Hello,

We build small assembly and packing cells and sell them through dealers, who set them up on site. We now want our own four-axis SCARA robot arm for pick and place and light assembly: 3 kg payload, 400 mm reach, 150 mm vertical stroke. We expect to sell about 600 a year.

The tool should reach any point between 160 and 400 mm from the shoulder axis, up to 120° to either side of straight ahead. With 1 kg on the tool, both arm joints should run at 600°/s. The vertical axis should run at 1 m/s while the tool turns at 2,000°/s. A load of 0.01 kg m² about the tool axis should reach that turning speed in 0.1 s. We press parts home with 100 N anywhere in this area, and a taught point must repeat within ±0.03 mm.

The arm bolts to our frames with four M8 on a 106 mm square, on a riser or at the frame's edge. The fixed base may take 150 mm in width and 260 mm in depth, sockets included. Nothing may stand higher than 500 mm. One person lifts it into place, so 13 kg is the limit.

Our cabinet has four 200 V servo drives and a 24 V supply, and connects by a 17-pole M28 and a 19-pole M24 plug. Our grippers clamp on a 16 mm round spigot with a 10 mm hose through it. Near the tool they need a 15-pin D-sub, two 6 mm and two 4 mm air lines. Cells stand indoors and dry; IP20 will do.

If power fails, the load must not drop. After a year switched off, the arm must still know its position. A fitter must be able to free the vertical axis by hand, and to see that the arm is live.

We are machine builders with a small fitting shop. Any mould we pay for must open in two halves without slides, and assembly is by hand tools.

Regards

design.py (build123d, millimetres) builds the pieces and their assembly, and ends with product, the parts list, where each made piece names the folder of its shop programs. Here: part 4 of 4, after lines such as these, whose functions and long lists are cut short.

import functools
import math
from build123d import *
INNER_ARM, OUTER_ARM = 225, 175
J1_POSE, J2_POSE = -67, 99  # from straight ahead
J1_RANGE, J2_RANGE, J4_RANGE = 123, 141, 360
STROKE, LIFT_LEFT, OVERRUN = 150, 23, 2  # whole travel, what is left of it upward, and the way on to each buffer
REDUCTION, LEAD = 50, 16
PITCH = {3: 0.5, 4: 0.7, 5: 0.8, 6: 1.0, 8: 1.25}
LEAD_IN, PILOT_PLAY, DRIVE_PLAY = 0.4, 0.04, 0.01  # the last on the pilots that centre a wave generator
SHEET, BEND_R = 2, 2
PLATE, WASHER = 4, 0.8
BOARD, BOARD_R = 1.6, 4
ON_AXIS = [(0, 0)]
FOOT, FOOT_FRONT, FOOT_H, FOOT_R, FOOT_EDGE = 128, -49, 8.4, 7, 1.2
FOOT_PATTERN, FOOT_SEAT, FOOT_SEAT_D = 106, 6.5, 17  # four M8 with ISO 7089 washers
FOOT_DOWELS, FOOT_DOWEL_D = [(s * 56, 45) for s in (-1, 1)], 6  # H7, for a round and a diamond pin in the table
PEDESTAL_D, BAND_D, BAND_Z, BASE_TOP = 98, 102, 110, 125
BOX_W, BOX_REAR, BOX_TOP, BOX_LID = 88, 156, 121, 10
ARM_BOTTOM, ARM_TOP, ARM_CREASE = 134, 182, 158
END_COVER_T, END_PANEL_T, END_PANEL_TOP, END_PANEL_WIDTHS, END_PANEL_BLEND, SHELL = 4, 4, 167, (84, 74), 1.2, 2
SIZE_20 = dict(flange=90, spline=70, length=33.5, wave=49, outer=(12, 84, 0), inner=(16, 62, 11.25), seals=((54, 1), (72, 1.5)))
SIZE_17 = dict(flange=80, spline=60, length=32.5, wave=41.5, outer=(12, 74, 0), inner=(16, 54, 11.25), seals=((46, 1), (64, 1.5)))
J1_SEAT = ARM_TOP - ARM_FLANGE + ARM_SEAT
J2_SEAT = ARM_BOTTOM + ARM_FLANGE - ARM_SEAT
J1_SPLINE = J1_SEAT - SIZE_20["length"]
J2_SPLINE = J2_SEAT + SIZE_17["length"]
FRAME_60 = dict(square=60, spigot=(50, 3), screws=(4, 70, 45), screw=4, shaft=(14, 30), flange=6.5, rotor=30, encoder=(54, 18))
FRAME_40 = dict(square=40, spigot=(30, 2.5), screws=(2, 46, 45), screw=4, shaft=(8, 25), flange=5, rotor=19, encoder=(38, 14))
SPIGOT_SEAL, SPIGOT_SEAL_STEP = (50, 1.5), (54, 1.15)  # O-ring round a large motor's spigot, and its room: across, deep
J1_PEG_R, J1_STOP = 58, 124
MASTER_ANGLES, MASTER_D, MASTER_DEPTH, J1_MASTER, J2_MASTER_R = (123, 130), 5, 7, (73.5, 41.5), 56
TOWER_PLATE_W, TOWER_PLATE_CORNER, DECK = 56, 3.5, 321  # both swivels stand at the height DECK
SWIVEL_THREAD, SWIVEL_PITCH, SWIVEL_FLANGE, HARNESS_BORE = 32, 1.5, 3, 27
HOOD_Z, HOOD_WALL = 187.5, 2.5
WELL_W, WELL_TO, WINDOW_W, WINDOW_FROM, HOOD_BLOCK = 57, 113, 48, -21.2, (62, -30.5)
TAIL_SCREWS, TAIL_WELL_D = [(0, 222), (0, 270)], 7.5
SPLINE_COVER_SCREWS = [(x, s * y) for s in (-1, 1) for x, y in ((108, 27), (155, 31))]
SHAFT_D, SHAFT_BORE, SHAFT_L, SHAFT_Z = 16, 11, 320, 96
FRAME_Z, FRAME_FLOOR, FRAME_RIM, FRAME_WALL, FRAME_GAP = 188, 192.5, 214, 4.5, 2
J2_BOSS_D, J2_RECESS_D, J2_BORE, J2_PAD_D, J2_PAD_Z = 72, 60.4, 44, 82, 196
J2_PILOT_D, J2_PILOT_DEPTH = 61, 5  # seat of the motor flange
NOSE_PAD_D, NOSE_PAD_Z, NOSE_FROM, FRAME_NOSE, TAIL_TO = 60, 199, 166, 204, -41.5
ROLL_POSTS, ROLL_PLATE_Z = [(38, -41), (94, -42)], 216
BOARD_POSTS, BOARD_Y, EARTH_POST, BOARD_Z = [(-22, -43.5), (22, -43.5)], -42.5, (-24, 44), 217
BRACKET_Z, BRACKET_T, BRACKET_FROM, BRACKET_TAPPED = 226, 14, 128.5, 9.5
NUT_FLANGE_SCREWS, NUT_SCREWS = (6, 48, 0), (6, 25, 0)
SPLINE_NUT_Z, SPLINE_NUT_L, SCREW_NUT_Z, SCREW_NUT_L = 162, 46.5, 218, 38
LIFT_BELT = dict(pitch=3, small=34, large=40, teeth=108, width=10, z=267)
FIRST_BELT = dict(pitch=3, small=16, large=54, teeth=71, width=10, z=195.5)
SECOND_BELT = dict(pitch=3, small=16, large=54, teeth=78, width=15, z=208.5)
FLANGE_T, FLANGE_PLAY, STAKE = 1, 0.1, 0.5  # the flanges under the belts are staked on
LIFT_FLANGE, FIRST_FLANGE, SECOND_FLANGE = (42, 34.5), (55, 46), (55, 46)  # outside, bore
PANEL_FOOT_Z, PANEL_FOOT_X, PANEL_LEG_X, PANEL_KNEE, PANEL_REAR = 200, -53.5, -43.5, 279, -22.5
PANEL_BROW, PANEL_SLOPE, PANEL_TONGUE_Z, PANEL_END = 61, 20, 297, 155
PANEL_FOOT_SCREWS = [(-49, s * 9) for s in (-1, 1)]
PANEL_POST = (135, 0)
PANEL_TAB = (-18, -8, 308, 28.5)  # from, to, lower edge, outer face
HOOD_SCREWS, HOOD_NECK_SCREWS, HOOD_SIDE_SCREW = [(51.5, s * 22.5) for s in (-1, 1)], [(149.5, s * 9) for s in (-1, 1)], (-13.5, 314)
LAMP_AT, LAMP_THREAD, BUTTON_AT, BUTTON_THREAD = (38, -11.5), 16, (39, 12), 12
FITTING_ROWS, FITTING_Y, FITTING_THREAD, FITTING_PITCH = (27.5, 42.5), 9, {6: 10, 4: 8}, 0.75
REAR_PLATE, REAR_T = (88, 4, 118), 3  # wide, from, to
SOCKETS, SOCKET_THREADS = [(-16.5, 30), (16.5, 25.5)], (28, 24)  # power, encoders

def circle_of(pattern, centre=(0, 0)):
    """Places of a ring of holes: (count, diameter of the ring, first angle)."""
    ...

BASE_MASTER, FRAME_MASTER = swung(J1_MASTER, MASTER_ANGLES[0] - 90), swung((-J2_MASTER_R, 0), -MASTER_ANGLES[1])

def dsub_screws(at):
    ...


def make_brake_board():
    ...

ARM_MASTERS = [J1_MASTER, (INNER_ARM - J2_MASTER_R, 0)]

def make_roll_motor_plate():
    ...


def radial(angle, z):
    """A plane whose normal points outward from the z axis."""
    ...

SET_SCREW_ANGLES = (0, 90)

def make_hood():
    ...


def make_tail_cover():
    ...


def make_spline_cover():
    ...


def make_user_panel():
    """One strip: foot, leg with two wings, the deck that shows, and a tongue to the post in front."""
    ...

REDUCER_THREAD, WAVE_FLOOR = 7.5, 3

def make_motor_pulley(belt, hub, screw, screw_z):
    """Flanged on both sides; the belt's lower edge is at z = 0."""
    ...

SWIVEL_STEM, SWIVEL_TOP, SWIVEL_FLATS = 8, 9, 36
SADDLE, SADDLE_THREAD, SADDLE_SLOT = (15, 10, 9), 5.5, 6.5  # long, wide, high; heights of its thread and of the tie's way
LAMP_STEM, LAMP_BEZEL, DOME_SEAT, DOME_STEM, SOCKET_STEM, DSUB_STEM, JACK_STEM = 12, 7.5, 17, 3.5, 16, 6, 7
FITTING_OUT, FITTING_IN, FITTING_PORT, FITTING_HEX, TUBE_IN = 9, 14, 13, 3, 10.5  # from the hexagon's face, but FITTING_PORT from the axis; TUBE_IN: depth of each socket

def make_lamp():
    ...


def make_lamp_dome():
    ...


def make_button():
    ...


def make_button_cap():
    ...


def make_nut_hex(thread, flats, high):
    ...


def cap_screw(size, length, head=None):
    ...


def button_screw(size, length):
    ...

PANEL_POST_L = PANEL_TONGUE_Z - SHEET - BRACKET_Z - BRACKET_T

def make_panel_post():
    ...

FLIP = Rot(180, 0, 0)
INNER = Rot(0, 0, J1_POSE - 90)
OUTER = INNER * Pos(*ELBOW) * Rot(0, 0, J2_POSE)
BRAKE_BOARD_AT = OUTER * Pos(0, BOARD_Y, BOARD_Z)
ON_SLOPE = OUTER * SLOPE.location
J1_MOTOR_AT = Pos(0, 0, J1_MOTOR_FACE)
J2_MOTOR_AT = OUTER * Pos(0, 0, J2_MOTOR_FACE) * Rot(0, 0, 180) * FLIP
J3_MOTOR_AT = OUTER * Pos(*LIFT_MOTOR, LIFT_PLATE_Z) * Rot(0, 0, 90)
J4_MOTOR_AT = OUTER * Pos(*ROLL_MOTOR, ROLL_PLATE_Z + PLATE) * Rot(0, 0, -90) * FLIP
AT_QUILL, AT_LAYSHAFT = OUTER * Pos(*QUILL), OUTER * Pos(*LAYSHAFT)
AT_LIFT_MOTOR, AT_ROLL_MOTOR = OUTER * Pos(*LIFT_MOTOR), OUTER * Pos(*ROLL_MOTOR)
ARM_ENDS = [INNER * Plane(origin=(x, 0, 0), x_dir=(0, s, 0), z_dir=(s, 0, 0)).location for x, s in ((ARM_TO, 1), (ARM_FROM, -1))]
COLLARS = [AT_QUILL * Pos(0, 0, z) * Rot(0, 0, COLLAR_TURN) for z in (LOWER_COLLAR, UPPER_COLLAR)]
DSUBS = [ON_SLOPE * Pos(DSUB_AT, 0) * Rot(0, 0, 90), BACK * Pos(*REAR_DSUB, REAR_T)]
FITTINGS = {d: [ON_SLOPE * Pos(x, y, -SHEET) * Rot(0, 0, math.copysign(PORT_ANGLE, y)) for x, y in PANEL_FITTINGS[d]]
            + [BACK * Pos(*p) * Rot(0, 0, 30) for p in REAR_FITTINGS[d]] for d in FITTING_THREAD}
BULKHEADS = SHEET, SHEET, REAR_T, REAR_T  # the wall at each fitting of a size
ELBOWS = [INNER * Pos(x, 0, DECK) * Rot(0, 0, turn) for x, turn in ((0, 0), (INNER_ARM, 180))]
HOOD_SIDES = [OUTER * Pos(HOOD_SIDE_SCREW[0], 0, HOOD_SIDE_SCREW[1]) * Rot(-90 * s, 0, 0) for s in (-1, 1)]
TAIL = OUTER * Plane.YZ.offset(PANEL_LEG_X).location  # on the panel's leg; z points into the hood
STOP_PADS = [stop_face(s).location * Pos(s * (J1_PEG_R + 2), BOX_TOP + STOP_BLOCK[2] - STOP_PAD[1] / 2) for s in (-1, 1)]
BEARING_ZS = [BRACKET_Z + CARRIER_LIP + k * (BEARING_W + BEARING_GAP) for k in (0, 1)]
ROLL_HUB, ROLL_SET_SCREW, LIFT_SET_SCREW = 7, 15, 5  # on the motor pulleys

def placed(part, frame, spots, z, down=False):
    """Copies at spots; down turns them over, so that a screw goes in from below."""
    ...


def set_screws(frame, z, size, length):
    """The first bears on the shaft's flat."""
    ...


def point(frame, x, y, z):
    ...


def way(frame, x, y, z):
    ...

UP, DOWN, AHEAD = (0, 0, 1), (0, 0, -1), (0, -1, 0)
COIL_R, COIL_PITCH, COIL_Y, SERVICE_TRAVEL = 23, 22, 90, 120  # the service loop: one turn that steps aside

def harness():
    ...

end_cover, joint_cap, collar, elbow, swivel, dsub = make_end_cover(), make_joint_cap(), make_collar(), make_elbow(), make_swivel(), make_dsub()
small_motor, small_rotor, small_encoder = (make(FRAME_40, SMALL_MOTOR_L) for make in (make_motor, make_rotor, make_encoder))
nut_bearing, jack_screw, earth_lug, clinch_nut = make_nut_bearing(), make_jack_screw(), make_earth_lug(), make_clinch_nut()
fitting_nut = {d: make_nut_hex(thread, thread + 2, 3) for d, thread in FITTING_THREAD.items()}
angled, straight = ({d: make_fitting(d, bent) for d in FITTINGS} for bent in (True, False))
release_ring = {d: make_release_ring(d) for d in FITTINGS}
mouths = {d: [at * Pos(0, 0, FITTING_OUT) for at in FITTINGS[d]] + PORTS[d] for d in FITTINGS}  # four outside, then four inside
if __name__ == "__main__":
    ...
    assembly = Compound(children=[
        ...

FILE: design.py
        OUTER * Pos(0, 0, ROLL_PLATE_Z) * make_roll_motor_plate(),  # Roll motor plate-1
        *placed(cap_screw(4, 12), OUTER, ROLL_POSTS, ROLL_PLATE_Z + PLATE + WASHER),  # Roll plate screw
        J4_MOTOR_AT * small_motor,  # J4 motor stator-1
        J4_MOTOR_AT * small_rotor,  # J4 motor rotor-1
        J4_MOTOR_AT * small_encoder,  # J4 encoder-1
        AT_ROLL_MOTOR * Pos(0, 0, FIRST_BELT["z"]) * make_motor_pulley(FIRST_BELT, ROLL_HUB, 3, ROLL_SET_SCREW),  # Roll motor pulley-1
        *set_screws(AT_ROLL_MOTOR, FIRST_BELT["z"] + ROLL_SET_SCREW, 3, 4),  # Roll pulley set screw

        BRAKE_BOARD_AT * make_brake_board(),  # Brake and lamp board-1
        *placed(button_screw(3, 8), OUTER, BOARD_POSTS, BOARD_Z + BOARD),  # Brake board screw
        OUTER * make_user_panel(),  # User panel-1
        *placed(clinch_nut, OUTER, HOOD_SCREWS, DECK - SHEET, True),  # Clinch nut
        *placed(clinch_nut, OUTER, HOOD_NECK_SCREWS, PANEL_TONGUE_Z - SHEET, True),  # Clinch nut
        *[at * Pos(0, 0, PANEL_TAB[3] - SHEET) * FLIP * clinch_nut for at in HOOD_SIDES],  # Clinch nut
        *placed(clinch_nut, TAIL, TAIL_SCREWS, SHEET),  # Clinch nut
        *placed(cap_screw(4, 10), OUTER, PANEL_FOOT_SCREWS, PANEL_FOOT_Z + SHEET),  # Panel foot screw
        *placed(make_panel_post(), OUTER, [PANEL_POST], BRACKET_Z + BRACKET_T),  # Panel post
        *placed(button_screw(4, 8), OUTER, [PANEL_POST], PANEL_TONGUE_Z),  # Panel post screw
        OUTER * Pos(0, 0, DECK - SHEET) * Rot(0, 0, 30) * FLIP * make_nut_hex(SWIVEL_THREAD, 36, 5),  # Swivel nut-1
        OUTER * Pos(*LAMP_AT, DECK) * make_lamp(),  # Lamp-1
        OUTER * Pos(*LAMP_AT, DECK + LAMP_BEZEL) * make_lamp_dome(),  # Lamp dome-1
        *placed(make_nut_hex(LAMP_THREAD, 19, 3), OUTER, [LAMP_AT], DECK - SHEET, True),  # Lamp nut
        OUTER * Pos(*BUTTON_AT, DECK) * make_button(),  # Brake release button-1
        OUTER * Pos(*BUTTON_AT, DECK + 7) * make_button_cap(),  # Button cap-1
        *placed(make_nut_hex(BUTTON_THREAD, 14, 3), OUTER, [BUTTON_AT], DECK - SHEET, True),  # Button nut
        *[at * dsub for at in DSUBS],  # User socket
        *[screw for at in DSUBS for screw in placed(jack_screw, at, dsub_screws((0, 0)), 1)],  # Jack screw
        *[at * Pos(*spot, -thick) * Rot(0, 0, 30) * FLIP * make_nut_hex(3, 5.5, 2.4)
          for at, thick in zip(DSUBS, (SHEET, REAR_T)) for spot in dsub_screws((0, 0))],  # Jack screw nut
        *[at * angled[6] for at in FITTINGS[6][:2]],  # Angled air union 6 mm
        *[at * straight[6] for at in FITTINGS[6][2:]],  # Straight air union 6 mm
        *[at * release_ring[6] for at in mouths[6]],  # Blue release ring
        *[at * angled[4] for at in FITTINGS[4][:2]],  # Angled air union 4 mm
        *[at * straight[4] for at in FITTINGS[4][2:]],  # Straight air union 4 mm
        *[at * release_ring[4] for at in mouths[4]],  # White release ring
        *[at * Pos(0, 0, thick) * fitting_nut[6] for at, thick in zip(FITTINGS[6], BULKHEADS)],  # Fitting nut M10
        *[at * Pos(0, 0, thick) * fitting_nut[4] for at, thick in zip(FITTINGS[4], BULKHEADS)],  # Fitting nut M8

        OUTER * make_hood(),  # Hood-1
        *placed(button_screw(3, 6), OUTER, HOOD_SCREWS, DECK + HOOD_WALL),  # Hood screw
        *placed(button_screw(3, 6), OUTER, HOOD_NECK_SCREWS, PANEL_TONGUE_Z + HOOD_WALL),  # Hood screw
        *[at * Pos(0, 0, HOOD_BLOCK[0] / 2 + 0.1) * button_screw(3, 6) for at in HOOD_SIDES],  # Hood screw
        OUTER * make_tail_cover(),  # Tail cover-1
        *placed(button_screw(3, 6), TAIL, TAIL_SCREWS, -SHELL, True),  # Tail cover screw
        OUTER * make_spline_cover(),  # Spline cover-1
        *placed(button_screw(3, 6), OUTER, SPLINE_COVER_SCREWS, FRAME_Z - SHELL, True),  # Spline cover screw
    ])

    def each(*names):
        """Copies by name: "Base" is Base-1, ("Cap screw", 5, 8) are Cap screw-5 to -8, ("Disc screw", 8) all eight."""
        spans = [(n, 1, 1) if isinstance(n, str) else n if len(n) == 3 else (n[0], 1, n[1]) for n in names]
        return [f"{name}-{k}" for name, first, last in spans for k in range(first, last + 1)]

    def one(name, k):
        return (name, k, k)

    def thread(d, start, end, male=False, pitch=None):
        return {"male": male, "d": d, "pitch": pitch or PITCH[d], "from": list(start), "to": list(end)}

    def threads(spots, d, start, end, male=False, pitch=None):
        return [thread(d, (*spot, start), (*spot, end), male, pitch) for spot in spots]

    def radial_threads(d, z, reach):
        return [thread(d, radial(a, z).offset(reach).origin, radial(a, z).offset(FRAME_40["shaft"][0] / 2).origin)
                for a in SET_SCREW_ANGLES]

    def made(folder, material, finish, **more):
        return {"folder": folder, "material": material, "finish": finish, **more}

    def bought(name, material, finish, grams, **more):
        return {"bought": name, "material": material, "finish": finish, "grams": grams, **more}

    def motor(axis, name, frame, grams):
        end = frame["shaft"][1]
        return {f"{axis} motor stator": bought(name, "steel", "black paint", grams[0]),
                f"{axis} motor rotor": bought(name, "steel", "steel", grams[1],
                                              threads=threads(ON_AXIS, 4, end, end - 10) if frame is FRAME_60 else []),
                f"{axis} encoder": bought(name, "plastic", "dark red plastic", grams[2])}

    def reducer(axis, name, size, grams):
        top = size["length"]
        return {f"{axis} circular spline": bought(name, "steel", "steel", grams[0],
                                                  threads=threads(circle_of(size["inner"]), 3, 0, REDUCER_THREAD)),
                f"{axis} flexspline": bought(name, "steel", "blackened steel", grams[1],
                                             threads=threads(circle_of(size["outer"]), 3, top, top - REDUCER_THREAD)),
                f"{axis} wave generator": bought(name, "steel", "steel", grams[2]),
                **{f"{axis} {side} O-ring": {"bought": "ORING {}x{}".format(*seal)}
                   for side, seal in zip(("inner", "outer"), size["seals"])}}

    def belt(b):
        return bought(f"toothed belt GT{b['pitch']}, {b['pitch']} mm pitch, {b['teeth'] * b['pitch']} long, {b['width']} wide", "rubber",
                      "black rubber", round(b["teeth"] * b["pitch"] * b["width"] / 420))

    def panel_nut(d, pitch, high, grams, name="panel nut"):
        return bought(f"{name} M{d} x {pitch}", "steel", "zinc steel", grams, threads=threads(ON_AXIS, d, 0, high, pitch=pitch))

    def put(*names, come=UP, travel=40, **more):
        return {"put": each(*names), "from": list(come), "travel": travel, **more}

    def group(name, steps, come=UP, travel=150):
        return [{"group": name, "steps": steps}, {"put": ["@" + name], "from": list(come), "travel": travel}]

    def flanged(pulley):
        return [put(pulley), put(f"{pulley} flange", come=DOWN)]

    def set_screw_steps(name):
        return [put(one(name, k + 1), come=way(OUTER * Rot(0, 0, a), 1, 0, 0), travel=16) for k, a in enumerate(SET_SCREW_ANGLES)]

    def wave_group(axis, k, come):
        return [put(f"{axis} motor stator", f"{axis} motor rotor", f"{axis} encoder"), put(one("Motor O-ring", k), come=come),
                put(one("Motor key", k), come=way((J1_MOTOR_AT, J2_MOTOR_AT)[k - 1], 1, 0, 0), travel=10),
                put(f"{axis} wave generator", come=come), put(one("End washer", k), come=come),
                put(one("Wave generator screw", k), come=come)]

    def close(diameter, z, fit, position=0.02):
        return {"at": [diameter / 2, 0, z], "size": fit, "position": position}

    def pin_hole(spot, z, diameter):
        return {"at": [round(spot[0], 2), round(spot[1], 2), z], "d": diameter, "size": "H7", "position": 0.05}

    def hinge(name, on, moves, frame, **more):
        return {"name": name, "type": "hinge", "on": on, "moves": moves, "at": point(frame, 0, 0, 0), "axis": [0, 0, 1], **more}

    STANDARD = {
        "ISO4762 M3x8": ["Tower plate screw"], "ISO4762 M3x10": ["Collar screw", "Spline pulley screw"],
        "ISO4762 M3x12": ["J1 output screw", "J2 output screw", "Nut flange screw"],
        "ISO4762 M3x16": ["J1 spline screw", "J2 spline screw", "Nut pulley screw"], "ISO4762 M3x25": ["Brake screw"],
        "ISO4762 M4x8": ["Earth screw"], "ISO4762 M4x10": ["Disc screw", "Small motor screw", "Panel foot screw"],
        "ISO4762 M6x8": ["J2 stop peg"],
        "ISO4762 M4x12": ["Wave generator screw", "Flange screw", "J2 motor screw", "Carrier screw", "Roll plate screw"],
        "ISO4762 M4x16": ["J1 motor screw", "Tower screw", "Earth bar screw"], "ISO4762 M4x25": ["Bracket screw"],
        "ISO7380 M3x5": ["Battery cover screw"],
        "ISO7380 M3x6": ["Battery board screw", "Hood screw", "Tail cover screw", "Spline cover screw"],
        "ISO7380 M3x8": ["End cover screw", "Cap screw", "Brake board screw"],
        "ISO7380 M4x8": ["Bearing keeper screw", "Layshaft screw", "Panel post screw", "Saddle screw"],
        "ISO7380 M4x10": ["Rear plate screw"], "ISO7380 M4x12": ["Lift plate screw"], "ISO4026 M4x10": ["Lift pulley set screw"],
        "ISO4026 M4x5": ["Hub set screw"], "ISO4026 M3x4": ["Roll pulley set screw"],
        "ISO2338 4x16": ["Bracket dowel"], "ISO7089 M4": ["Slot washer"], "ISO7089 M8": ["Stop block washer"],
        "ISO4032 M3": ["Jack screw nut"], "ISO4032 M4": ["Earth nut"],
        "CLINCH M3": ["Clinch nut"], "STUD M4x12": ["Earth stud"], "STANDOFF M3x6": ["Board standoff"],
        "BEARING 698": ["Layshaft bearing outer ring", "Layshaft bearing inner ring"], "ORING {}x{}".format(*SPIGOT_SEAL): ["Motor O-ring"],
    }
    BRIGHT = ("Collar screw", "End cover screw", "Cap screw", "Hood screw", "Spline cover screw", "Rear plate screw",
              "Battery cover screw", "Tail cover screw")
    CAST, ALLOY, WHITE = "aluminium A356", "aluminium 6061-T6", "#f2f2f4 plastic"
    QUILL_UNIT = "ball screw spline 16 x 16 with two rotary nuts in angular contact bearings"
    SMALL_SERVO = "AC servo motor 100 W 0.32 N m, peak 0.95 N m, 6000 rpm, 40 mm flange, with 23-bit multi-turn absolute encoder"
    LARGE_SERVO = "AC servo motor {} W {} N m, peak {} N m, 6000 rpm, 60 mm flange, with oil seal and 23-bit multi-turn absolute encoder"
    BRAKE = "spring-applied holding brake 0.32 N m, 24 V 6 W"
    LAMP, BUTTON = "LED dome lamp, amber, 24 V 0.5 W, M16", "push button, momentary, 24 V 2 A, M12"
    SWIVEL = "45 degree conduit elbow with plug-in swivel and locking clip, M32 x 1.5"
    BEHIND, INSIDE, OFF_SLOPE, UNDER_SLOPE = (0, 1, 0), (0, -1, 0), way(ON_SLOPE, 0, 0, 1), way(ON_SLOPE, 0, 0, -1)
    FLANGES = {"Screw nut pulley": LIFT_FLANGE, "Layshaft pulley": FIRST_FLANGE, "Spline pulley": SECOND_FLANGE}
    RINGS = {6: "Blue release ring", 4: "White release ring"}

    def union(d, k):
        """The kth air union of a size with its outer and its inner release ring."""
        return one(f"Angled air union {d} mm", k) if k < 3 else one(f"Straight air union {d} mm", k - 2), one(RINGS[d], k), one(RINGS[d], k + 4)

    def through_box(*names):
        """In by the connector box's opening, and down on to its floor."""
        return {"put": each(*names), "path": [[0, 0, 15], [0, 90, 0]]}

    product = {
        "name": "Four-axis SCARA robot arm, 3 kg, 400 mm",
        "yearly": 600,
        "pieces": {
            "Base": made("base", CAST, "#b4b6bd paint"),
            "Shoulder disc": made("shoulder_disc", ALLOY, "aluminium"),
            "J1 stop block": made("stop_block", "steel C45", "zinc steel"),
            "Rear plate": made("rear_plate", "steel DC01", "zinc steel"),
            "Battery cover": made("battery_cover", "steel DC01", "zinc steel"),
            "Battery board": made("battery_board", "FR4", "green plastic"),
            "Tower": made("tower", CAST, "#eeeef0 paint"),
            "Tower plate": made("tower_plate", ALLOY, "#eeeef0 paint"),
            "Inner arm": made("inner_arm", "aluminium 6063-T6", "#8b8d99 paint"),
            "End cover": made("end_cover", "ABS", WHITE),
            "Joint cap": made("joint_cap", "ABS", WHITE),
            "Outer arm frame": made("frame", CAST, "#d6d7dc paint"),
            "Elbow motor flange": made("elbow_flange", ALLOY, "aluminium"),
            "Nut bracket": made("nut_bracket", ALLOY, "aluminium"),
            "Lift motor plate": made("lift_motor_plate", "mild steel S235", "zinc steel"),
            "Roll motor plate": made("roll_motor_plate", "mild steel S235", "zinc steel"),
            "Layshaft carrier": made("carrier", ALLOY, "aluminium"),
            "Layshaft": made("layshaft", "steel C45", "blackened steel"),
            "Pinion": made("pinion", ALLOY, "aluminium"),
            "Layshaft pulley": made("layshaft_pulley", ALLOY, "aluminium", set=True),
            "Spline pulley": made("spline_pulley", ALLOY, "aluminium", set=True),
            "Screw nut pulley": made("screw_nut_pulley", ALLOY, "aluminium", set=True),
            "Belt flange": made("belt_flange", "free-cutting steel 11SMnPb30", "blackened steel"),
            "Inner spacer": made("inner_spacer", "free-cutting steel 11SMnPb30", "blackened steel"),
            "Outer spacer": made("outer_spacer", "free-cutting steel 11SMnPb30", "blackened steel"),
            "Brake hub": made("brake_hub", "steel C45", "blackened steel"),
            "Stop collar": made("collar", "steel C45", "chrome"),
            "User panel": made("user_panel", "mild steel S235", "zinc steel"),
            "Brake and lamp board": made("brake_board", "FR4", "green plastic"),
            "Hood": made("hood", "PC-ABS V0", WHITE),
            "Tail cover": made("tail_cover", "PC-ABS V0", WHITE),
            "Spline cover": made("spline_cover", "ABS", WHITE),

            **motor("J1", LARGE_SERVO.format(400, 1.27, 3.8), FRAME_60, (860, 290, 60)),
            **motor("J2", LARGE_SERVO.format(200, 0.64, 1.9), FRAME_60, (590, 200, 60)),
            **motor("J3", SMALL_SERVO, FRAME_40, (300, 80, 30)),
            **motor("J4", SMALL_SERVO, FRAME_40, (300, 80, 30)),
            **reducer("J1", "strain wave reducer size 20, 50:1, hat type with crossed roller bearing, Oldham hub bored 14", SIZE_20, (330, 370, 110)),
            **reducer("J2", "strain wave reducer size 17, 50:1, hat type with crossed roller bearing, Oldham hub bored 14", SIZE_17, (220, 270, 70)),
            "Shaft": bought(QUILL_UNIT, "steel", "chrome", 250),
            "Spline nut": bought(QUILL_UNIT, "steel", "steel", 205,
                                 threads=threads(circle_of(NUT_SCREWS), 3, SPLINE_NUT_L, SPLINE_NUT_L - REDUCER_THREAD)),
            "Ball screw nut": bought(QUILL_UNIT, "steel", "steel", 165,
                                     threads=threads(circle_of(NUT_SCREWS), 3, SCREW_NUT_L, SCREW_NUT_L - REDUCER_THREAD)),
            "Spline nut bearing": bought(QUILL_UNIT, "steel", "steel", 95),
            "Screw nut bearing": bought(QUILL_UNIT, "steel", "steel", 95),
            "Lift belt": belt(LIFT_BELT), "Roll motor belt": belt(FIRST_BELT), "Roll output belt": belt(SECOND_BELT),
            "Lift motor pulley": bought("flanged timing pulley GT3, 34 teeth, bore 8", "aluminium", "aluminium", 25,
                                        threads=radial_threads(4, LIFT_SET_SCREW, 14.5)),
            "Roll motor pulley": bought("flanged timing pulley GT3, 16 teeth, bore 8", "aluminium", "aluminium", 6,
                                        threads=radial_threads(3, ROLL_SET_SCREW, 8)),
            **{f"{name} flange": bought(f"timing pulley flange {outside} x {bore} x {FLANGE_T}", "steel", "zinc steel",
                                        round((outside**2 - bore**2) / 170, 1)) for name, (outside, bore) in FLANGES.items()},
            "Lift brake": bought(BRAKE, "steel", "blackened steel", 85),
            "Brake disc": bought(BRAKE, "plastic", "brown plastic", 4),
            "Brake spacer": bought("spacer 5.5 x 3.2 x 17", "steel", "zinc steel", 2),
            "Motor key": bought("parallel key DIN 6885 A 5 x 5 x 12", "steel", "steel", 2),
            "End washer": bought("large washer ISO 7093 M4", "steel", "zinc steel", 0.8),
            "J1 stop peg": bought("low head cap screw DIN 7984 M8 x 8, class 10.9", "steel", "zinc steel", 7,
                                  threads=threads(ON_AXIS, 8, 0, -8, True)),
            "Stop block screw": bought("low head cap screw DIN 7984 M8 x 16, class 10.9", "steel", "zinc steel", 10,
                                       threads=threads(ON_AXIS, 8, 0, -16, True)),
            "J1 stop buffer": bought("self-adhesive urethane pad 14 x 11 x 2, 90 Shore A", "rubber", "black rubber", 0.4),
            "J2 stop buffer": bought("stop bolt M6 x 7 with urethane buffer head", "steel", "black rubber", 5,
                                     threads=threads(ON_AXIS, 6, 0, -7, True)),
            "Lower buffer": bought("urethane buffer ring 28 x 17 x 6", "rubber", "black rubber", 3),
            "Upper buffer": bought("urethane buffer ring 28 x 17 x 7", "rubber", "black rubber", 3),
            "Thrust washer": bought("steel-backed PTFE thrust washer 17 x 30 x 1.5", "steel", "dark grey paint", 5),
            "Snap ring": bought("round wire snap ring DIN 7993 A 16", "spring steel", "blackened steel", 0.7, flexible=True),
            "Hatch plug": bought("snap-in hole plug for 82 mm", "LDPE", "black plastic", 10),
            "Conduit": bought("corrugated polyamide conduit NW 29", "PA6", "#202124 plastic", 45),
            "Conduit elbow": bought(SWIVEL, "PA6", "#202124 plastic", 30),
            "Conduit swivel": bought(SWIVEL, "PA6", "#202124 plastic", 8,
                                     threads=threads(ON_AXIS, SWIVEL_THREAD, 0, -SWIVEL_STEM, True, SWIVEL_PITCH)),
            "Swivel clip": bought(SWIVEL, "PA6", "#202124 plastic", 0.5, flexible=True),
            "Swivel nut": panel_nut(SWIVEL_THREAD, SWIVEL_PITCH, 5, 12, "lock nut"),
            "Tie saddle": bought("cable tie saddle 15 x 10 with brass insert M4", "PA6", "white plastic", 2,
                                 threads=threads(ON_AXIS, 4, 0, SADDLE_THREAD)),

            "Base cable tie": bought("cable tie 3.6 x 140", "PA6", "white plastic", 0.6, flexible=True),
            "Arm cable tie": bought("cable tie 3.6 x 100", "PA6", "white plastic", 0.4, flexible=True),
            "Earth lug": bought("crimp ring terminal M4, 1.5 mm2, angled", "copper", "nickel", 1),
            "Earth bar": bought("earth terminal bar 8 x 8 x 60, 7 ways of 0.5 to 2.5 mm2", "brass", "nickel", 30),
            "Contact washer": bought("serrated contact washer NF E 25-511 Z, M4", "spring steel", "zinc steel", 0.3),
            "Power socket": bought("circular panel plug M28, 17 poles, 500 V 10 A, with leading earth contact", "brass", "nickel", 60,
                                   threads=threads(ON_AXIS, SOCKET_THREADS[0], 0, -SOCKET_STEM, True, 1)),
            "Encoder socket": bought("circular panel plug M24, 19 poles, shielded", "brass", "nickel", 45,
                                     threads=threads(ON_AXIS, SOCKET_THREADS[1], 0, -SOCKET_STEM, True, 1)),
            "Power socket nut": panel_nut(SOCKET_THREADS[0], 1, 4, 8),
            "Encoder socket nut": panel_nut(SOCKET_THREADS[1], 1, 4, 6),
            "Backup cell": bought("lithium thionyl chloride primary cell ER14505, 3.6 V 2.4 Ah, with lead and plug", "steel",
                                  "purple plastic", 19),
            "Cell clip": bought("self-adhesive clip for AA cells", "PA6", "white plastic", 1),
            "Panel post": bought(f"hexagon spacer M4 x {PANEL_POST_L}, male and female", "steel", "zinc steel", 18,
                                 threads=threads(ON_AXIS, 4, 0, -8, True) + threads(ON_AXIS, 4, PANEL_POST_L, PANEL_POST_L - 10)),
            "Lamp": bought(LAMP, "brass", "nickel", 10, threads=threads(ON_AXIS, LAMP_THREAD, 0, -LAMP_STEM, True, 1)
                           + threads(ON_AXIS, DOME_SEAT, LAMP_BEZEL, 3, pitch=1)),
            "Lamp dome": bought(LAMP, "PC", "#e8812c plastic", 2, threads=threads(ON_AXIS, DOME_SEAT, 0, -DOME_STEM, True, 1)),
            "Lamp nut": panel_nut(LAMP_THREAD, 1, 3, 3),
            "Brake release button": bought(BUTTON, "plastic", "black plastic", 5,
                                           threads=threads(ON_AXIS, BUTTON_THREAD, 0, -LAMP_STEM, True, 0.75)),
            "Button cap": bought(BUTTON, "plastic", "white plastic", 0.3),
            "Button nut": panel_nut(BUTTON_THREAD, 0.75, 3, 1.5),
            "User socket": bought("D-sub socket DA-15", "steel", "#77766c paint", 8),
            "Jack screw": bought("D-sub jack screw M3", "brass", "#77766c paint", 1, threads=threads(ON_AXIS, 3, 0, -JACK_STEM, True)),
            **{f"Fitting nut M{d}": {**panel_nut(d, FITTING_PITCH, 3, 1), "finish": "#77766c paint"} for d in FITTING_THREAD.values()},
            **{f"{shape} air union {d} mm": bought(f"bulkhead push-in union for {d} mm tube, 1 MPa", "brass", "#77766c paint", 2 * d - 2,
                                                   threads=threads(ON_AXIS, FITTING_THREAD[d], 0, FITTING_OUT - 2, True, FITTING_PITCH))
               for shape in ("Angled", "Straight") for d in RINGS},
            **{ring: bought(f"bulkhead push-in union for {d} mm tube, 1 MPa", "acetal", "#4a6fe0 plastic" if d == 6 else "white plastic", 0.2)
               for d, ring in RINGS.items()},
            **{name: {"bought": size, **({"finish": "zinc steel"} if name in BRIGHT else {})}
               for size, names in STANDARD.items() for name in names},
        },
        "bodies": {
            "base": each("Base"),
            "J1 rotor": each("J1 motor rotor", "J1 wave generator", "Motor key", "End washer", "Wave generator screw"),
            "inner arm": each("Inner arm", "J1 flexspline", "J1 outer O-ring", ("J1 output screw", 12), ("End cover", 2),
                              ("End cover screw", 8), ("Joint cap", 2), ("Cap screw", 8), ("J1 stop peg", 2),
                              ("J2 stop buffer", 2), "J2 flexspline", "J2 outer O-ring", ("J2 output screw", 12)),
            "conduit": each("Conduit", ("Conduit elbow", 2), ("Swivel clip", 2)),
            "outer arm": each("Outer arm frame", "J2 circular spline", "J2 inner O-ring", ("J2 spline screw", 16), "J2 stop peg",
                              "Elbow motor flange", ("Flange screw", 4), "J2 motor stator", "J2 encoder",
                              ("J2 motor screw", 4), "Spline nut bearing", "Screw nut bearing", ("Nut flange screw", 12), "Nut bracket",
                              ("Bracket dowel", 2), ("Bracket screw", 4), "Lift belt",
                              "Lift motor plate", ("Lift plate screw", 2), "J3 motor stator", "J3 encoder", ("Small motor screw", 4),
                              "Lift brake", ("Brake spacer", 3), ("Brake screw", 3),
                              "Roll output belt", "Roll motor belt", "Layshaft carrier", ("Carrier screw", 2), ("Bearing keeper screw", 2),
                              ("Layshaft bearing outer ring", 2), "Outer spacer",
                              "Roll motor plate", ("Roll plate screw", 2), "J4 motor stator", "J4 encoder", "Brake and lamp board",
                              ("Brake board screw", 2), "User panel", ("Panel foot screw", 2),
                              "Panel post", "Panel post screw", "Swivel nut", one("Conduit swivel", 2), "Lamp", "Lamp dome", "Lamp nut",
                              "Brake release button", "Button cap", "Button nut", "User socket",
                              ("Jack screw", 2), *[part for d in RINGS for k in (1, 2) for part in union(d, k)],
                              "Hood", ("Hood screw", 6), "Tail cover", ("Tail cover screw", 2), "Spline cover",
                              ("Spline cover screw", 4), one("Motor O-ring", 2), ("Slot washer", 6), ("Clinch nut", 8),
                              ("Jack screw nut", 2), ("Fitting nut M10", 2), ("Fitting nut M8", 2),
                              one("Earth lug", 2), one("Contact washer", 2), "Earth screw", ("Arm cable tie", 2)),
            "J2 rotor": each("J2 motor rotor", "J2 wave generator", one("Motor key", 2), one("End washer", 2),
                             one("Wave generator screw", 2)),
            "spline nut": each("Spline nut", "Spline pulley", "Spline pulley flange", ("Spline pulley screw", 6), "Lower buffer"),
            "shaft": each("Shaft", ("Stop collar", 2), ("Collar screw", 2), "Snap ring"),
            "screw nut": each("Ball screw nut", "Screw nut pulley", "Screw nut pulley flange", ("Nut pulley screw", 6), "Upper buffer",
                              "Thrust washer"),
            "J3 rotor": each("J3 motor rotor", "Lift motor pulley", ("Lift pulley set screw", 2), "Brake hub", ("Hub set screw", 2),
                             "Brake disc"),
            "layshaft": each("Layshaft", ("Layshaft bearing inner ring", 2), "Inner spacer", "Belt flange", "Pinion",
                             "Layshaft pulley", "Layshaft pulley flange", one("End washer", 3), "Layshaft screw"),
            "J4 rotor": each("J4 motor rotor", "Roll motor pulley", ("Roll pulley set screw", 2)),
        },
        "joins": [
            ["Hatch plug-1", "Base-1", "snap"], ["Earth stud-1", "Rear plate-1", "press"], ["Cell clip-1", "Battery cover-1", "glue"],
            ["Backup cell-1", "Cell clip-1", "clamp"], *[[a, "J1 stop block-1", "glue"] for a in each(("J1 stop buffer", 2))],
            ["Lower buffer-1", "Spline nut-1", "glue"], ["Upper buffer-1", "Screw nut pulley-1", "glue"],
            ["Thrust washer-1", "Upper buffer-1", "glue"], ["Pinion-1", "Layshaft-1", "glue"], ["Layshaft pulley-1", "Pinion-1", "glue"],
            *[[f"{name}-1", f"{name} flange-1", "stake"] for name in FLANGES],
            *[[f"Swivel clip-{k}", f"Conduit elbow-{k}", "snap"] for k in (1, 2)],
            ["Base cable tie-1", "Tie saddle-1", "tie"], *[[a, "User panel-1", "tie"] for a in each(("Arm cable tie", 2))],
            *[[a, b, how] for name, b, how in (("Board standoff", "Battery cover-1", "press"),
                                               ("Bracket dowel", "Outer arm frame-1", "press"), ("Stop collar", "Shaft-1", "clamp"),
                                               ("Conduit elbow", "Conduit-1", "snap")) for a in each((name, 2))],
            *[[a, "User panel-1", "press"] for a in each(("Clinch nut", 8))],
            *[[*each(ring, union(d, k)[0]), "snap"] for d in RINGS for k in (1, 2, 3, 4) for ring in union(d, k)[1:]],
        ],
        "joints": [
            hinge("J1", "base", "inner arm", Pos(0, 0, J1_SEAT - 11), range=[-J1_RANGE - J1_POSE, J1_RANGE - J1_POSE]),
            hinge("J2", "inner arm", "outer arm", OUTER * Pos(0, 0, J2_SEAT + 11), range=[-J2_RANGE - J2_POSE, J2_RANGE - J2_POSE]),
            hinge("J4", "outer arm", "spline nut", AT_QUILL * Pos(0, 0, NOSE_PAD_Z), range=[-J4_RANGE, J4_RANGE]),
            {"name": "J3", "type": "slide", "on": "spline nut", "moves": "shaft", "at": point(AT_QUILL, 0, 0, NOSE_PAD_Z),
             "axis": [0, 0, 1], "range": [LIFT_LEFT - STROKE, LIFT_LEFT]},
            hinge("J1 rotor", "base", "J1 rotor", J1_MOTOR_AT),
            hinge("J2 rotor", "outer arm", "J2 rotor", J2_MOTOR_AT),
            hinge("screw nut", "outer arm", "screw nut", AT_QUILL * Pos(0, 0, BRACKET_Z)),
            hinge("J3 rotor", "outer arm", "J3 rotor", J3_MOTOR_AT),
            hinge("layshaft", "outer arm", "layshaft", AT_LAYSHAFT * Pos(0, 0, BEARING_ZS[0])),
            hinge("J4 rotor", "outer arm", "J4 rotor", J4_MOTOR_AT),
            hinge("conduit swivel", "base", "conduit", Pos(0, 0, DECK + SWIVEL_FLANGE)),
        ],
        "loops": [{"between": ["conduit", "outer arm"], "at": point(OUTER, 0, 0, DECK + SWIVEL_FLANGE), "axis": [0, 0, 1]}],
        # The upper collar bears on a snap ring, and lands on a PTFE face, which the screw nut can always turn back from
        "stops": [{"joint": "J3", "at": LIFT_LEFT + OVERRUN, "between": ["Stop collar-1", "Lower buffer-1"]},
                  {"joint": "J3", "at": LIFT_LEFT - STROKE - OVERRUN, "between": ["Stop collar-2", "Thrust washer-1"]},
                  *[{"joint": "J1", "at": s * J1_STOP - J1_POSE, "between": [f"J1 stop peg-{k}", f"J1 stop buffer-{k}"]}
                    for k, s in ((1, -1), (2, 1))]],
        "couples": [
            {"follows": "J1 rotor", "drive": "J1", "ratio": -REDUCTION, "between": ["J1 wave generator-1", "J1 flexspline-1"],
             "unit": True},
            {"follows": "J2 rotor", "drive": "J2", "ratio": REDUCTION, "between": ["J2 wave generator-1", "J2 flexspline-1"], "unit": True},
            {"follows": "screw nut", "drive": "J3", "ratio": -360 / LEAD, "between": ["Ball screw nut-1", "Shaft-1"], "unit": True},
            {"follows": "J3 rotor", "drive": "screw nut", "between": ["Lift motor pulley-1", "Screw nut pulley-1"], "belt": "Lift belt-1"},
            {"follows": "layshaft", "drive": "J4", "between": ["Pinion-1", "Spline pulley-1"], "belt": "Roll output belt-1"},
            {"follows": "J4 rotor", "drive": "layshaft", "between": ["Roll motor pulley-1", "Layshaft pulley-1"],
             "belt": "Roll motor belt-1"},
        ],
        # J1 and J2 are rated by their reducers. J3: 0.32 N m x 40/34 on a lead of 16. J4: 0.32 N m x 54/16 x 54/16.
        # The output belt sets the peak of J4: it then pulls 291 N of its 299, and the motor's belt 86 N of its 200.
        # The drives limit the current to these peaks.
        # The controller shares the lift motor's 6000 rpm between J3 and J4, and lowers speed and acceleration with load and lift.
        # Without power the brake holds the screw nut. J4 has no brake: its belts and motor drag against the 0.08 N m that the load puts on it.
        "drives": [
            {"joint": "J1", "by": ["J1 motor stator-1", "J1 motor rotor-1"], "rated": 25, "peak": 56, "speed": 720, "brake": False},
            {"joint": "J2", "by": ["J2 motor stator-1", "J2 motor rotor-1"], "rated": 16, "peak": 34, "speed": 720, "brake": False},
            {"joint": "J3", "by": ["J3 motor stator-1", "J3 motor rotor-1"], "rated": 130, "peak": 390, "speed": 1300, "brake": True,
             "with": "J4"},
            {"joint": "J4", "by": ["J4 motor stator-1", "J4 motor rotor-1"], "rated": 3.2, "peak": 7.5, "speed": 2600, "brake": False},
        ],
        "tools": [{"on": "Shaft-1", "at": point(AT_QUILL, 0, 0, SHAFT_Z), "payload_kg": 3}],
        # Supply rails. All but the backup come from the control cabinet, which holds the four servo drives and the stop circuit.
        #   Motor phases, 3 x 200 V and earth, by the power socket: J1 2.8 A (8.5 peak), J2 1.6 A (4.9), J3 and J4 1.1 A (3.3);
        #     0.75 mm2 to J1 and 0.5 mm2 to the others, orange. Twelve phases, four 24 V lines and earth fill the socket's 17 contacts of 10 A.
        #   Encoders, 5 V 0.15 A each and a serial pair, by the encoder socket; green.
        #   24 V 0.5 A by the power socket to the brake and lamp board, grey: the brake line (0.25 A), which the release button bypasses,
        #     and the lamp line (20 mA).
        #   Backup, 3.6 V 0.2 mA: cell, battery board, then the battery pair of each encoder cable.
        #   Earth: one lead of 1.5 mm2 from the power socket's contact to the earth bar, which is screwed to the bare base. Each of its other
        #     terminals takes one conductor: the cores of the four motors, and leads of 1.5 mm2 to the frame and to the rear plate's stud.
        # The cabinet's stop button and guard inputs give a stop of category 1: the drives brake at their peak torque, in 0.25 s at most,
        #   then lose their torque, and the brake line drops. On a drive's fault or a loss of mains, relays short the motors' phases.
        #   The buffers take set-up speed. A crash moves the shoulder's stop block, which is then set back and given a new pad.
        # User lines: 15 cores of 0.5 A between the two D-sub sockets, and four air tubes at 0.59 MPa.
        "cables": harness(),
        # The belts are endless: each is looped on as its unit goes in, and tensioned in the slots. They stand as wound
        # The two nuts come on arbors that keep their balls in. The shaft comes from below with the open ends of its races first,
        # and pushes these out while the screw nut spins. The arbors are left out
        # The harness is a loom with keyed plugs at the arm's end and loose crimp contacts at the base's. It goes in at the four steps
        # marked below, and only its ties stand in the order
        # Clinch nuts, standoffs, earth stud and pulley flanges stand first in their groups, but their makers press them in before delivery
        "order": [
            {"put": ["Base-1"]}, through_box("Tie saddle"), put("Saddle screw", come=DOWN),
            put("Earth bar", come=BEHIND), put(("Contact washer", 3, 4), come=BEHIND), put(("Earth bar screw", 2), come=BEHIND),
            *group("stop block", [put("J1 stop block"), *[put(one("J1 stop buffer", k + 1), come=way(at, 0, 0, 1), travel=10)
                                                          for k, at in enumerate(STOP_PADS)]], travel=40),
            put(("Stop block washer", 2)), put(("Stop block screw", 2)), put("Shoulder disc"), put(("Disc screw", 8)),
            put("J1 inner O-ring"), put("J1 circular spline", "J1 flexspline"), put(("J1 spline screw", 16), come=DOWN, travel=160),
            *group("J1 motor", wave_group("J1", 1, UP), DOWN, 180), put(("J1 motor screw", 4), come=DOWN, travel=140),
            put("Hatch plug", come=DOWN),
            put("J1 outer O-ring"), *group("inner arm", [put("Inner arm"), put(("J1 stop peg", 2), come=DOWN), put(("J2 stop buffer", 2))],
                                           travel=60), put(("J1 output screw", 12)),
            put("J2 outer O-ring", travel=60), put("J2 flexspline", "J2 circular spline", travel=60),
            put(("J2 output screw", 12), come=DOWN), put("J2 inner O-ring"),
            *group("frame", [put("Outer arm frame"), put("J2 stop peg", come=DOWN), put(("Bracket dowel", 2)), put(one("Earth lug", 2)),
                             put(one("Contact washer", 2)), put("Earth screw")], travel=40), put(("J2 spline screw", 16), travel=90),
            put("Elbow motor flange", travel=80), put(("Flange screw", 4), travel=80), *group("J2 motor", wave_group("J2", 2, DOWN)),
            put(("J2 motor screw", 4), travel=90),
            *group("spline nut", [put("Spline nut", "Spline nut bearing"), put("Lower buffer", come=DOWN)]),
            put(("Nut flange screw", 6), travel=90),
            *group("spline pulley", flanged("Spline pulley"), travel=80), put(("Spline pulley screw", 6), travel=80),
            *group("layshaft", [
                put("Layshaft carrier"), put("Layshaft bearing outer ring", "Layshaft bearing inner ring"), put("Outer spacer"),
                put("Inner spacer"),
                put(one("Layshaft bearing outer ring", 2), one("Layshaft bearing inner ring", 2)), put(("Bearing keeper screw", 2)),
                *group("pinion", [*flanged("Layshaft pulley"), put("Pinion"), put("Layshaft", come=DOWN, travel=60), put("Belt flange")],
                       DOWN, 60),
                put(one("End washer", 3)), put("Layshaft screw")]),
            {"put": ["Roll output belt-1"], "in_place": "wound"}, put(("Slot washer", 2), travel=70), put(("Carrier screw", 2), travel=70),
            *group("roll motor", [put("Roll motor plate"), put("J4 motor stator", "J4 motor rotor", "J4 encoder"),
                                  put(("Small motor screw", 3, 4), travel=80), put("Roll motor pulley", come=DOWN),
                                  *set_screw_steps("Roll pulley set screw")]),
            {"put": ["Roll motor belt-1"], "in_place": "wound"}, put(("Slot washer", 3, 4), travel=90),
            put(("Roll plate screw", 2), travel=90),
            put("Nut bracket", travel=70), put(("Bracket screw", 4), travel=70), put("Ball screw nut", "Screw nut bearing", travel=80),
            # The shaft centres the screw nut's floating ring, whose screws are tightened with the lift run up and down
            put("Shaft", come=DOWN, travel=270), put(("Nut flange screw", 7, 12), travel=70),
            *group("screw nut pulley", flanged("Screw nut pulley"), travel=180), put(("Nut pulley screw", 6)),
            put("Upper buffer", travel=160), put("Thrust washer", travel=160),
            # The upper collar goes on too far, the snap ring is sprung into its groove, and the collar is drawn up over it and clamped
            put(one("Stop collar", 2)), {"put": ["Snap ring-1"], "in_place": "opened"},
            put(one("Collar screw", 2), come=way(COLLARS[1], 0, 1, 0), travel=20),
            *group("lift motor", [put("Lift motor plate"), put("J3 motor stator", "J3 motor rotor", "J3 encoder", come=DOWN),
                                  put(("Small motor screw", 2), come=DOWN, travel=80), put("Lift motor pulley"),
                                  *set_screw_steps("Lift pulley set screw"), put("Brake hub"), *set_screw_steps("Hub set screw")]),
            {"put": ["Lift belt-1"], "in_place": "wound"}, put(("Slot washer", 5, 6)), put(("Lift plate screw", 2)),
            put(("Brake spacer", 3)), put("Lift brake", "Brake disc"), put(("Brake screw", 3)),
            put("Spline cover", come=DOWN, travel=100), put(("Spline cover screw", 4), come=DOWN),
            put("Stop collar", come=DOWN), put("Collar screw", come=way(COLLARS[0], 0, 1, 0), travel=20),
            put("Brake and lamp board", travel=80), put(("Brake board screw", 2), travel=80), put("Panel post", travel=60),
            *group("panel", [put("User panel"), put(("Clinch nut", 4), come=DOWN, travel=15),
                             *[put(one("Clinch nut", 5 + k), come=way(at, 0, 0, -1), travel=3) for k, at in enumerate(HOOD_SIDES)],
                             put(("Clinch nut", 7, 8), come=way(TAIL, 0, 0, 1), travel=10),
                             put(one("Conduit swivel", 2)), put("Swivel nut", come=DOWN, travel=15),
                             put("Lamp", "Lamp dome"), put("Lamp nut", come=DOWN), put("Brake release button", "Button cap"),
                             put("Button nut", come=DOWN),
                             put("User socket", come=OFF_SLOPE), put(("Jack screw", 2), come=OFF_SLOPE),
                             put(("Jack screw nut", 2), come=UNDER_SLOPE, travel=20),
                             *[put(*union(d, k), come=UNDER_SLOPE, travel=20) for d in RINGS for k in (1, 2)],
                             put(("Fitting nut M10", 2), ("Fitting nut M8", 2), come=OFF_SLOPE, travel=20)]),
            put(("Panel foot screw", 2), travel=140), put("Panel post screw"),
            # Loom, 1: its tail is led up through the swivel; it is plugged into motors, board and unions in the open arm, and tied
            {"put": each(("Arm cable tie", 2)), "in_place": "tied"},
            put("Tail cover", come=way(TAIL, 0, 0, -1)), put(("Tail cover screw", 2), come=way(TAIL, 0, 0, -1)),
            # Loom, 2: the hood goes on past its loose tail. For service the arm is set straight and the hood's six screws come out:
            # it lifts off over the upper collar, its slot passing elbow and conduit, while tail cover and loom stay as they are
            put("Hood", travel=250), put(("Hood screw", 4)),
            *[put(one("Hood screw", 5 + k), come=way(at, 0, 0, 1), travel=20) for k, at in enumerate(HOOD_SIDES)],
            *[step for k, end in enumerate(ARM_ENDS) for step in (put(one("End cover", k + 1), come=way(end, 0, 0, 1)),
                    put(("End cover screw", 4 * k + 1, 4 * k + 4), come=way(end, 0, 0, 1)))],
            put("Joint cap"), put(("Cap screw", 4)), put(one("Joint cap", 2), come=DOWN), put(("Cap screw", 5, 8), come=DOWN),
            put("Tower", travel=60), put(("Tower screw", 4)), put("Tower plate"), put(("Tower plate screw", 4)),
            put("Conduit swivel"),
            # Loom, 3: the conduit is slid over the tail, the tail is drawn down the tower, and the elbows are set down and locked
            *group("conduit", [put("Conduit"), *[put(one("Conduit elbow", k), come=way(INNER, s, 0, -1)) for k, s in ((1, -1), (2, 1))]],
                   travel=120),
            *[put(one("Swivel clip", k + 1), come=way(at, -1, 0, 0), travel=35) for k, at in enumerate(ELBOWS)],
            # Loom, 4: with the arm straight it is tied in the base, and its earth conductors are screwed into the bar. Its contacts and
            # tubes are pushed into the rear plate's parts outside the box, and the service loop is coiled in as the plate goes on
            {"put": ["Base cable tie-1"], "in_place": "tied"},
            *group("rear plate", [put("Rear plate"), put("Earth stud", come=BEHIND), put("Power socket", "Encoder socket", come=BEHIND),
                                  put("Power socket nut", "Encoder socket nut", come=INSIDE),
                                  put(one("User socket", 2), come=BEHIND), put(("Jack screw", 3, 4), come=BEHIND),
                                  put(("Jack screw nut", 3, 4), come=INSIDE),
                                  *[put(*union(d, k), come=INSIDE) for d in RINGS for k in (3, 4)],
                                  put(("Fitting nut M10", 3, 4), ("Fitting nut M8", 3, 4), come=BEHIND),
                                  put("Earth lug", come=INSIDE), put("Contact washer", come=INSIDE), put("Earth nut", come=INSIDE)],
                   BEHIND, SERVICE_TRAVEL),
            put(("Rear plate screw", 4), come=BEHIND),
            *group("battery", [put("Battery cover"), put(("Board standoff", 2), come=BEHIND), put("Battery board", come=INSIDE),
                               put(("Battery board screw", 2), come=INSIDE), put("Cell clip", come=INSIDE),
                               put("Backup cell", come=(1, 0, 0), travel=60)], BEHIND, 50),
            put(("Battery cover screw", 2), come=BEHIND),
        ],
        "show": [
            {"move": {"J1": 10, "J2": -45, "J3": 20}, "seconds": 0.8}, {"move": {"J3": -80}, "seconds": 0.5},
            {"move": {"J3": 20}, "seconds": 0.5},
            {"move": {"J1": 150, "J2": -170, "J4": 360}, "seconds": 1.6}, {"move": {"J3": -80}, "seconds": 0.5},
            {"move": {"J3": 20}, "seconds": 0.5},
            {"move": {"J1": 0, "J2": 0, "J3": 0, "J4": 0}, "seconds": 1.6},
        ],
        # The seats that centre the two wave generators in their circular splines, those that set J1 parallel to J2, and the holes that
        # locate the robot and master its joints
        "tolerances": {
            "Base": {"features": [*[pin_hole(spot, FOOT_H / 2, FOOT_DOWEL_D) for spot in FOOT_DOWELS],
                                  pin_hole(BASE_MASTER, BOX_TOP - 2, MASTER_D)]},
            "Inner arm": {"datums": [[INNER_ARM / 2, 0, ARM_TOP], [INNER_ARM + SIZE_17["flange"] / 2, 0, J2_SEAT + 1]],
                          "features": [{"at": [SIZE_20["spline"] / 2, 0, J1_SEAT], "place": 0.025},
                                       {"at": [INNER_ARM + SIZE_17["spline"] / 2 + 2, 0, J2_SEAT], "place": 0.025},
                                       {"at": [SIZE_20["flange"] / 2, 0, J1_SEAT - 1], "size": "H7"},
                                       {"at": [INNER_ARM + SIZE_17["flange"] / 2, 0, J2_SEAT + 1], "size": "H7"},
                                       *[pin_hole(spot, ARM_BOTTOM + 2, MASTER_D) for spot in ARM_MASTERS]]},
            "Shoulder disc": {"features": [close(FRAME_60["spigot"][0], 2, "H7"), close(SIZE_20["spline"], J1_SPLINE - BASE_TOP + 1, "H7")]},
            "Outer arm frame": {"features": [close(SIZE_17["spline"], J2_SPLINE - 1, "H7"), close(J2_PILOT_D, J2_PAD_Z - 2, "H7", 0.025),
                                             pin_hole(FRAME_MASTER, FRAME_Z + 2, MASTER_D)]},
            "Elbow motor flange": {"features": [close(FRAME_60["spigot"][0], 2, "H7"), close(J2_PILOT_D - DRIVE_PLAY, -2, "h6")]},
        },
        "stands": False,
        "mounted": ["Base-1"],
        "spec": {"grams": 11200, "ip": 20, "mates": [["Base-1", f"holes {FOOT_PATTERN}"]],
                 "loads": [{"on": "Shaft-1", "newtons": 100, "way": [0, 0, 1], "at": point(AT_QUILL, 0, 0, SHAFT_Z)}]},
    }
